**Kick-off: micro cuvette for UV-visible spectrophotometers**

Laboratories that measure proteins and nucleic acids often have too little sample for an ordinary cell. They need a micro cuvette: a small, open, square cell that stands in the instrument's beam, is filled by pipette, and is emptied, rinsed and used again. We plan 2,000 a year.

**Fit**
- Standard cell envelope, 12.5 × 12.5 × 45 mm.
- Holder pockets are 12.65 to 13 mm square and 30 mm deep. A leaf spring presses the cell against the walls with about 3 N.
- The beam's centre is 15 mm above the holder's floor. At the cell the beam is up to 12 mm high and 4 mm wide.

**Measurement**
- Light path 10 mm, within 0.05 mm.
- A reading from no more than 400 µL of sample.
- At least 25 mm² of the beam crosses the sample. Light that misses the sample must not reach the detector.
- Range 220 to 1,100 nm. The empty cell passes at least 75% of the light that enters its measuring area.

**Handling**
- The opening is at least 8 mm each way. A slim pipette tip, 2 mm thick over its last 15 mm, must reach the bottom.
- Holds 1.5 mL of rinse. No ledge above the sample where drops can stay.
- Goes into and out of the holder with less than 5 N.
- Survives a 50 N thumb push anywhere on the rim.

**Environment**
- Water, 70% ethanol, dilute detergent, and autoclaving at 121 °C. Nothing that touches the sample may soften or dissolve.

**Our shop**
We are a precision glass-working shop. Our saws cut square only, and we have no wheel for deep slots.

---

**1. What the beam and the sample ask for**

The envelope, the beam height and the 10 mm path are fixed. With a 10 mm path inside a 12.5 mm body, each window is (12.5 − 10) / 2 = 1.25 mm thick. I still have to choose the shape of the liquid, what surrounds it, and how a hand gets a pipette tip into it.

The load cases are a 50 N thumb push on the rim, the holder's 3 N spring, and heating to 121 °C.

**2. A 3 mm slot for the sample**

A plain 10 × 10 mm chamber holds 400 µL only 4 mm deep. A 4 mm wide beam then crosses 4 × 4 = 16 mm² of liquid, and 25 is needed. So the chamber becomes a slot, narrower than the beam and tall like it.

- A slot 4 mm wide and 10 high, filled 1 mm above its top, takes 4 × 10 × 11 = 440 µL. That is too much. A lower one would fit, but a 4 mm beam just fills its width, so any sideways shift of the cell changes the light.
- A slot 2.5 mm wide gives exactly 25 mm² and leaves a 2 mm tip only 0.25 mm on each side.
- A slot 3 mm wide gives 30 mm² and 0.5 mm beside the tip.

I take 3 mm wide, 10 high and 10 along the beam, which holds 300 µL. The slot runs from 10 to 20 mm above the foot, centred on the beam. The filling volume is 330 µL, which puts the surface above the slot's top.

**3. The walls themselves are the mask**

A clear cell painted black outside would be simple. But the holder's spring rubs the paint, and light can still travel through the clear wall beside the liquid. I make everything around the slot from fused silica (quartz glass) that is black all through. Only the two windows are clear.

- Beside the slot, light meets a cheek 10 mm deep along the beam. Below it, light meets the floor block, also 10 mm deep.
- The side plates are the full 12.5 mm wide and cover the windows' edges, so no clear wall opens to the side.
- The windows stop at 20 mm. Full-height windows would show the beam, which reaches 15 + 6 = 21 mm, the liquid's surface. With 330 µL the liquid stands at 20.96 mm, and I estimate that its curved surface dips to about 20.6. Black upper faces hide it.

The windows are clear UV-grade fused silica, because ordinary optical glass absorbs at 220 nm.

**4. One slope from mouth to slot**

Two simpler upper bodies fail:

- Carrying the 3 mm slot up to the rim gives a 3 mm mouth and holds 3 × 10 × 35 = 1.05 mL. The brief asks for 8 mm and 1.5 mL.
- A 10 mm square bore above the slot leaves two ledges, each 3.5 mm wide. Tips catch there and drops stay.

So each upper side is a wedge, 1.25 mm thick near the mouth and 4.75 mm at the slot. Its inner face moves in 3.5 mm over 24.5 mm, which is 8.1° from upright, and ends flush with the chamber's wall. A short funnel just above the slot would put an inside corner across this face, where a flat lap cannot reach. One plane avoids that.

Inside the rim, a bevel 0.5 mm deep at 30° guides the tip into the 10 × 10 mm mouth.

**5. Fused joints, no glue**

Glue would touch the sample and would have to survive steam and ethanol. It would also lie in the light path's length: two films of 0.025 mm use up the whole 0.05 mm tolerance. I fuse polished faces directly in a furnace. The lapped thickness of the core then sets the path.

Black and clear silica must expand alike, about 0.55 ppm/K, or the joints crack on cooling.

**6. Edges for the holder and the thumb**

The foot and rim have 0.4 mm outer bevels, the upright corners 0.3 mm, and the level seam 0.1 mm. The foot's bevel leads the cell under the holder's spring.

At the rim, the two bevels leave a flat 1.25 − 0.4 − 0.29 = 0.56 mm wide. A thumb on one upper side gives 50 / (0.56 × 10) = 8.9 MPa in compression. Fused silica carries hundreds.

**7. Making the pieces**

Silica hardly flows into a mould, and 2,000 cells a year would not pay for one. Every piece starts as a square-cut plate or block.

| Piece | Count | Size, mm | How it is made |
|---|---|---|---|
| Floor | 1 | 3 × 10 × 10 | Diced from black plate |
| Cheek | 2 | 3.5 × 10 × 20 | Diced from black plate; chamber face polished while open |
| Window | 2 | 1.25 × 10 × 20 | Diced from clear wafer; outer face polished last |
| Side plate | 2 | 1.25 × 12.5 × 20 | Diced from black wafer |
| Upper face | 2 | 1.25 × 12.5 × 25 | Diced from black wafer |
| Upper side | 2 | 1.25 to 4.75 × 10 × 25 | Diced from 5 mm black plate; slope ground and polished; lapped to width in pairs |

- A core cut from one block would need a deep slot, for which we have no wheel. A floor between two cheeks gives the same shape, and its walls can be polished before they are closed in.
- Faces that are lapped after fusing carry grinding stock.
- We buy only the plate and wafer. The cell has no bought parts.

**8. Order of assembly**

Fusing needs almost perfect contact, which separately ground pieces do not give. So each group is fused, annealed and lapped as one piece before the next goes on.

1. Fuse the cheeks to the floor. Lap both window faces of this core to the 10 mm path.
2. Fuse on the windows. Lap both sides.
3. Fuse on the side plates. Lap the top and foot of this lower unit to 20 mm.
4. Fuse the two upper sides between the upper faces. Lap both ends to 25 mm and bevel the mouth.
5. Line up funnel and slot on a gauge, withdraw it, and fuse the upper body to the lower unit.
6. Grind the outside to 12.5 mm, bevel the edges and polish the windows.
7. Wash; check for leaks, path, aperture height and transmission.

**9. Check against the brief**

| Target | Verdict |
|---|---|
| Envelope 12.5 × 12.5 × 45 mm | Met |
| Pocket from 12.65 mm, 30 mm deep | Met; 0.15 mm total clearance in the tightest, so the outside must be ground to 12.5 within 0.1; 45 − 30 = 15 mm left to grip |
| Path 10 mm within 0.05 | To be tested; the lapping aims at 0.02 |
| Sample up to 400 µL | Met; 330 µL |
| 25 mm² of beam | Met; 3 × 9.9 = 29.7 mm² after the window's top bevel |
| No stray light | To be tested; above the slot the mask is two black walls of 1.25 mm, and the windows' foot edges are not covered |
| 75% transmission, 220 to 1,100 nm | To be tested; four surfaces losing about 4.4% each at 220 nm leave 0.956⁴ = 84% |
| Mouth 8 mm | Met; 10 mm |
| 2 mm tip reaches the bottom | Met; 3 mm slot, floor 35 mm below the rim; 15 mm above the floor, where the tip may widen, the funnel is 4.4 mm wide |
| 1.5 mL of rinse | Met; about 1.6 mL in the funnel plus 0.3 in the slot |
| No ledge above the sample | Met in shape; how flush the level joint comes out depends on the gauge, to be tested |
| Holder force under 5 N | To be tested; sliding drag is 3 × 0.25 × 2 = 1.5 N, with an estimated 2.5 N as the bevel lifts the spring |
| 50 N on the rim | To be tested; 8.9 MPa at the narrowest flat |
| Ethanol, detergent, 121 °C | To be tested on fused cells, with slow cooling |

**Trade-offs I accept**

- The level joint above each window is only 1.25 − 0.1 = 1.15 mm wide, and the liquid stands above it. Every cell gets a leak check.
- The square body has no key. The user must turn the visible aperture towards the beam.
- A 3 mm slot may hold water by surface tension when the cell is turned over. The user draws the liquid off by pipette first.
- The funnel narrows from 0.5 mm below the rim. A lid with a 9.8 mm square plug would touch the slopes 1.2 mm down, so a lid needs a narrower plug.

design.py (build123d, millimetres) builds the pieces and their assembly, and ends with product, the parts list, where each made piece names the folder of its shop programs. Its other words: joins: how the copies of a body hold; order: each copy with the way it comes from, and how far; yearly: how many are made in a year; spec: the ratings, loads, sizes and flows of such a product.

FILE: design.py
"""Black-wall quartz micro cuvette: 300 µL, 10 mm path. The beam runs along y."""
from math import radians, sin, tan

from build123d import *


WIDTH = 12.5  # standard cuvette, for a holder of 12.65 to 13
HEIGHT = 45  # standard cuvette
PATH = 10  # standard light path between the windows; also the square of the mouth
WALL = (WIDTH - PATH) / 2
BEAM_Z = 15  # standard beam height; the aperture is centred on it
SLOT_W, SLOT_H = 3, 10  # aperture: the chamber behind it holds the nominal 300 µL
FILL_UL = SLOT_W * PATH * (SLOT_H + 1)  # filling volume, 330 µL: the meniscus lies 0.6 up behind the mask
FLOOR_Z = BEAM_Z - SLOT_H / 2
SEAM_Z = BEAM_Z + SLOT_H / 2  # top of the lower unit, and lower edge of the mask
UPPER_H = HEIGHT - SEAM_Z
CHEEK_T = (PATH - SLOT_W) / 2
LEAD_IN, LEAD_ANGLE = 0.5, 30  # bevel inside the mouth: depth, and angle from upright
LEAD_W = LEAD_IN * tan(radians(LEAD_ANGLE))
MOUTH_R = 0.5  # corners of that bevel, at the rim
END_BEVEL = 0.4  # rim and foot
CORNER_BEVEL = 0.3
SEAM_BEVEL = 0.1

# Each piece lies flat: its foot (upper pieces: the rim) on y = 0, thickness along z, outer face up.
ON_END = (Align.CENTER, Align.MIN)


def top_edges(part):
    return part.faces().sort_by(Axis.Z)[-1].edges()


def block(height, thickness):
    """A plain piece as wide as the light path."""
    with BuildPart() as piece:
        with BuildSketch():
            Rectangle(PATH, height, align=ON_END)
        extrude(amount=thickness)
    return piece.part


def inner_plate(height, side_bevel=0):
    """A wall that stands between two outer plates."""
    with BuildPart() as plate:
        add(block(height, WALL))
        chamfer(top_edges(plate).sort_by(Axis.Y)[0], END_BEVEL)
        chamfer(top_edges(plate).sort_by(Axis.Y)[-1], SEAM_BEVEL)
        if side_bevel:
            chamfer(top_edges(plate).filter_by(Axis.Y), side_bevel)
    return plate.part


def outer_plate(height):
    """A wall of full width, with two of the cell's upright corners."""
    with BuildPart() as plate:
        with BuildSketch() as outline:
            Rectangle(WIDTH, height, align=ON_END)
            chamfer(outline.vertices().group_by(Axis.Y)[0], END_BEVEL)
        extrude(amount=WALL)
        chamfer(top_edges(plate).sort_by(Axis.Y)[0], END_BEVEL)
        chamfer(top_edges(plate).filter_by(Axis.Y), CORNER_BEVEL)
        chamfer(top_edges(plate).sort_by(Axis.Y)[-1], SEAM_BEVEL)
    return plate.part


def lead_in():
    """The cut that runs unbroken round the inside of the mouth."""
    with BuildPart() as cut:
        with BuildSketch(Plane.ZX.shift_origin((0, 0, -PATH / 2))):
            RectangleRounded(PATH + 2 * LEAD_W, PATH + 2 * LEAD_W, MOUTH_R)
        extrude(amount=LEAD_IN, taper=LEAD_ANGLE)
    return cut.part


def make_floor():
    """Floor of the chamber, and the spacer between its cheeks."""
    # Fused flush with both cheeks in place of one slotted block, as the shop has no slotting wheel
    return block(FLOOR_Z, SLOT_W)


def make_cheek():
    """Black side of the chamber; its width is the light path."""
    return block(SEAM_Z, CHEEK_T)


def make_window():
    """Clear plate that closes one end of the chamber."""
    return inner_plate(SEAM_Z, SEAM_BEVEL)


def make_side_plate():
    """Black plate that covers a cheek and the edges of both windows."""
    return outer_plate(SEAM_Z)


def make_upper_face():
    """Front or back of the upper body: the mask above the aperture."""
    with BuildPart() as face:
        add(outer_plate(UPPER_H))
        add(lead_in(), mode=Mode.SUBTRACT)
    return face.part


def make_upper_side():
    """Stands between the upper faces, and is gripped. Fused and then ground as one, the four leave no line."""
    with BuildPart() as side:
        add(inner_plate(UPPER_H))
        # The funnel: one slope from the mouth's bevel to the chamber's wall, with no ledge at either end
        with BuildSketch(Plane.YZ):
            Polygon((LEAD_IN, 0), (UPPER_H, -CHEEK_T), (UPPER_H, 0), align=None)
        extrude(amount=PATH / 2, both=True)
        add(lead_in(), mode=Mode.SUBTRACT)
    return side.part


if __name__ == "__main__":
    floor, cheek, window, side_plate = make_floor(), make_cheek(), make_window(), make_side_plate()
    upper_face, upper_side = make_upper_face(), make_upper_side()
    upright = Rot(90, 0, 0)
    beside_slot = Pos(0, -SLOT_W / 2, 0) * upright
    from_foot = Pos(0, -PATH / 2, 0) * upright
    from_rim = Pos(0, -PATH / 2, HEIGHT) * Rot(0, 180, 0) * upright
    assembly = Compound(children=[
        Rot(0, 0, 90) * Pos(0, SLOT_W / 2, 0) * upright * floor,  # Floor-1
        *[Rot(0, 0, a) * beside_slot * cheek for a in (90, 270)],  # Cheek
        *[Rot(0, 0, a) * from_foot * window for a in (0, 180)],  # Window
        *[Rot(0, 0, a) * from_foot * side_plate for a in (90, 270)],  # Side plate
        *[Rot(0, 0, a) * from_rim * upper_face for a in (0, 180)],  # Upper face
        *[Rot(0, 0, a) * from_rim * upper_side for a in (90, 270)],  # Upper side
    ])

BLACK = {"material": "quartz glass", "finish": "#0a0a0a opaque quartz"}
FLOOR = ["Floor-1"]
CHEEKS, WINDOWS, SIDES, UPPER_FACES, UPPER_SIDES = (
    [f"{name}-1", f"{name}-2"] for name in ("Cheek", "Window", "Side plate", "Upper face", "Upper side"))
EACH_TO_EACH = [(CHEEKS + WINDOWS, FLOOR), (CHEEKS + SIDES, WINDOWS), (UPPER_SIDES + SIDES, UPPER_FACES)]
ONE_TO_ONE = [(SIDES, CHEEKS), (UPPER_SIDES, CHEEKS), (UPPER_SIDES, SIDES), (UPPER_FACES, WINDOWS)]

GRAMS = 11
WEIGHT = round(GRAMS * 0.0098, 2)  # N
GRIP_Z = HEIGHT - 6
TURN_TORQUE = WEIGHT * (GRIP_Z - 19)  # N mm, when level: the centre of mass lies 19 above the foot
HOLDER_DEPTH = 30
HOLDER_DRAG = 1.5  # N: a 3 N leaf spring, friction 0.25 on both sides
TIP_TRAVEL = HEIGHT - FLOOR_Z - 1  # a pipette tip stops 1 short of the floor
TIP_DOWN = [[0, 0], [UPPER_H, 0.3], [UPPER_H + 1, 0], [TIP_TRAVEL, 0]]
PINCH = {"grip": "Upper side-1", "at": [WIDTH / 2, 0, GRIP_Z]}
STEADY = {"hold": "Upper side-1"}


def laid_on(pair, way):
    """Two plates come onto opposite faces."""
    return [{"put": [copy], "from": [sign * v for v in way], "travel": 10} for copy, sign in zip(pair, (1, -1))]


def act(name, mate, by, curve, hand=PINCH, source="estimated"):
    """A step of routine work against outside ware; the curve is mm against N, or for a turn degrees against N mm."""
    return {"act": name, "mate": mate, "from": curve[0][0], "to": curve[-1][0], "by": by, "curve": curve, "source": source, **hand}


product = {
    "name": "Black-wall quartz micro cuvette, 300 µL, 10 mm path",
    "yearly": 2000,
    "pieces": {
        "Floor": {"folder": "floor", **BLACK},
        "Cheek": {"folder": "cheek", **BLACK},
        "Window": {"folder": "window", "material": "quartz glass", "finish": "clear"},
        "Side plate": {"folder": "side_plate", **BLACK},
        "Upper face": {"folder": "upper_face", **BLACK},
        "Upper side": {"folder": "upper_side", **BLACK},
    },
    # Furnace welds over the whole face, with no bead and no glue: polished faces are pressed together in a jig
    "joins": [[a, b, "weld"] for these, those in EACH_TO_EACH for a in these for b in those]
    + [[a, b, "weld"] for these, those in ONE_TO_ONE for a, b in zip(these, those)],
    # Each group is fused, annealed and lapped as one piece, so that what comes next lies on a single plane
    "order": [
        {"group": "core", "steps": [{"put": FLOOR}, *laid_on(CHEEKS, [1, 0, 0])]},  # window lands lapped to the path
        {"group": "chamber", "steps": [{"put": ["@core"]}, *laid_on(WINDOWS, [0, -1, 0])]},  # both sides lapped
        {"group": "lower unit", "steps": [{"put": ["@chamber"]}, *laid_on(SIDES, [1, 0, 0])]},  # top and foot lapped
        {"group": "upper body", "steps": [  # both ends lapped
            {"put": ["Upper face-2"]},
            {"put": UPPER_SIDES, "from": [0, -1, 0], "travel": 10},
            {"put": ["Upper face-1"], "from": [0, -1, 0], "travel": 10},
        ]},
        {"put": ["@lower unit"]},
        {"put": ["@upper body"], "from": [0, 0, 1], "travel": 10},  # on a gauge in the slot; then the outside is ground
    ],
    "spec": {
        "size": [WIDTH, WIDTH, HEIGHT],
        "grams": GRAMS,
        "mates": [["Side plate-1", "cuvette"]],
        "wetted": FLOOR + CHEEKS + WINDOWS + UPPER_FACES + UPPER_SIDES,
        "meets": ["water", "ethanol", "autoclave"],
        "range_c": [0, 121],
        # A thumb pressing the cell home in its holder
        "loads": [{"on": "Upper face-1", "newtons": 50, "way": [0, 0, -1], "at": [0, -(PATH + WALL) / 2, HEIGHT]}],
        "acts": [
            act("lift", "cuvette rack", ["weight"], [[0, 0], [0.5, WEIGHT], [30, WEIGHT]], source="worked"),
            act(f"lower the tip and fill {FILL_UL} µL", "tip 200", ["tip sliding down the funnel"], TIP_DOWN, STEADY),
            act("tap out bubbles", "bench", ["foot meeting the bench"], [[0, -WEIGHT], [1.9, -WEIGHT], [2, 1]]),
            act("set on or lift a loose lid", "cuvette lid", ["lid's weight"], [[0, 0], [0.2, 0.02], [5, 0.02]], STEADY),
            act("wipe the windows", "lens tissue", ["tissue rubbing"], [[0, 0], [1, 0.5], [SEAM_Z, 0.4]], STEADY),
            act("push into the holder", "cuvette holder", ["holder's leaf spring", "holder's floor"],
                [[0, -WEIGHT], [8, -WEIGHT], [10, 2.5], [12, HOLDER_DRAG - WEIGHT],
                 [HOLDER_DEPTH - 0.2, HOLDER_DRAG - WEIGHT], [HOLDER_DEPTH, 3]]),
            act("pull out of the holder", "cuvette holder", ["holder's leaf spring", "weight"],
                [[0, 0], [0.2, 2], [1, HOLDER_DRAG + WEIGHT], [18, HOLDER_DRAG + WEIGHT], [22, WEIGHT], [HOLDER_DEPTH, WEIGHT]]),
            act("draw off and rinse", "tip 200", ["tip sliding down the funnel", "tip meeting the floor"],
                TIP_DOWN + [[HEIGHT - FLOOR_Z, 0.3]], STEADY),
            act("turn upside down to drain", "lint-free paper", ["weight about the grip"],
                [[a, round(TURN_TORQUE * sin(radians(a)), 1)] for a in range(0, 181, 30)], source="worked"),
        ],
    },
}
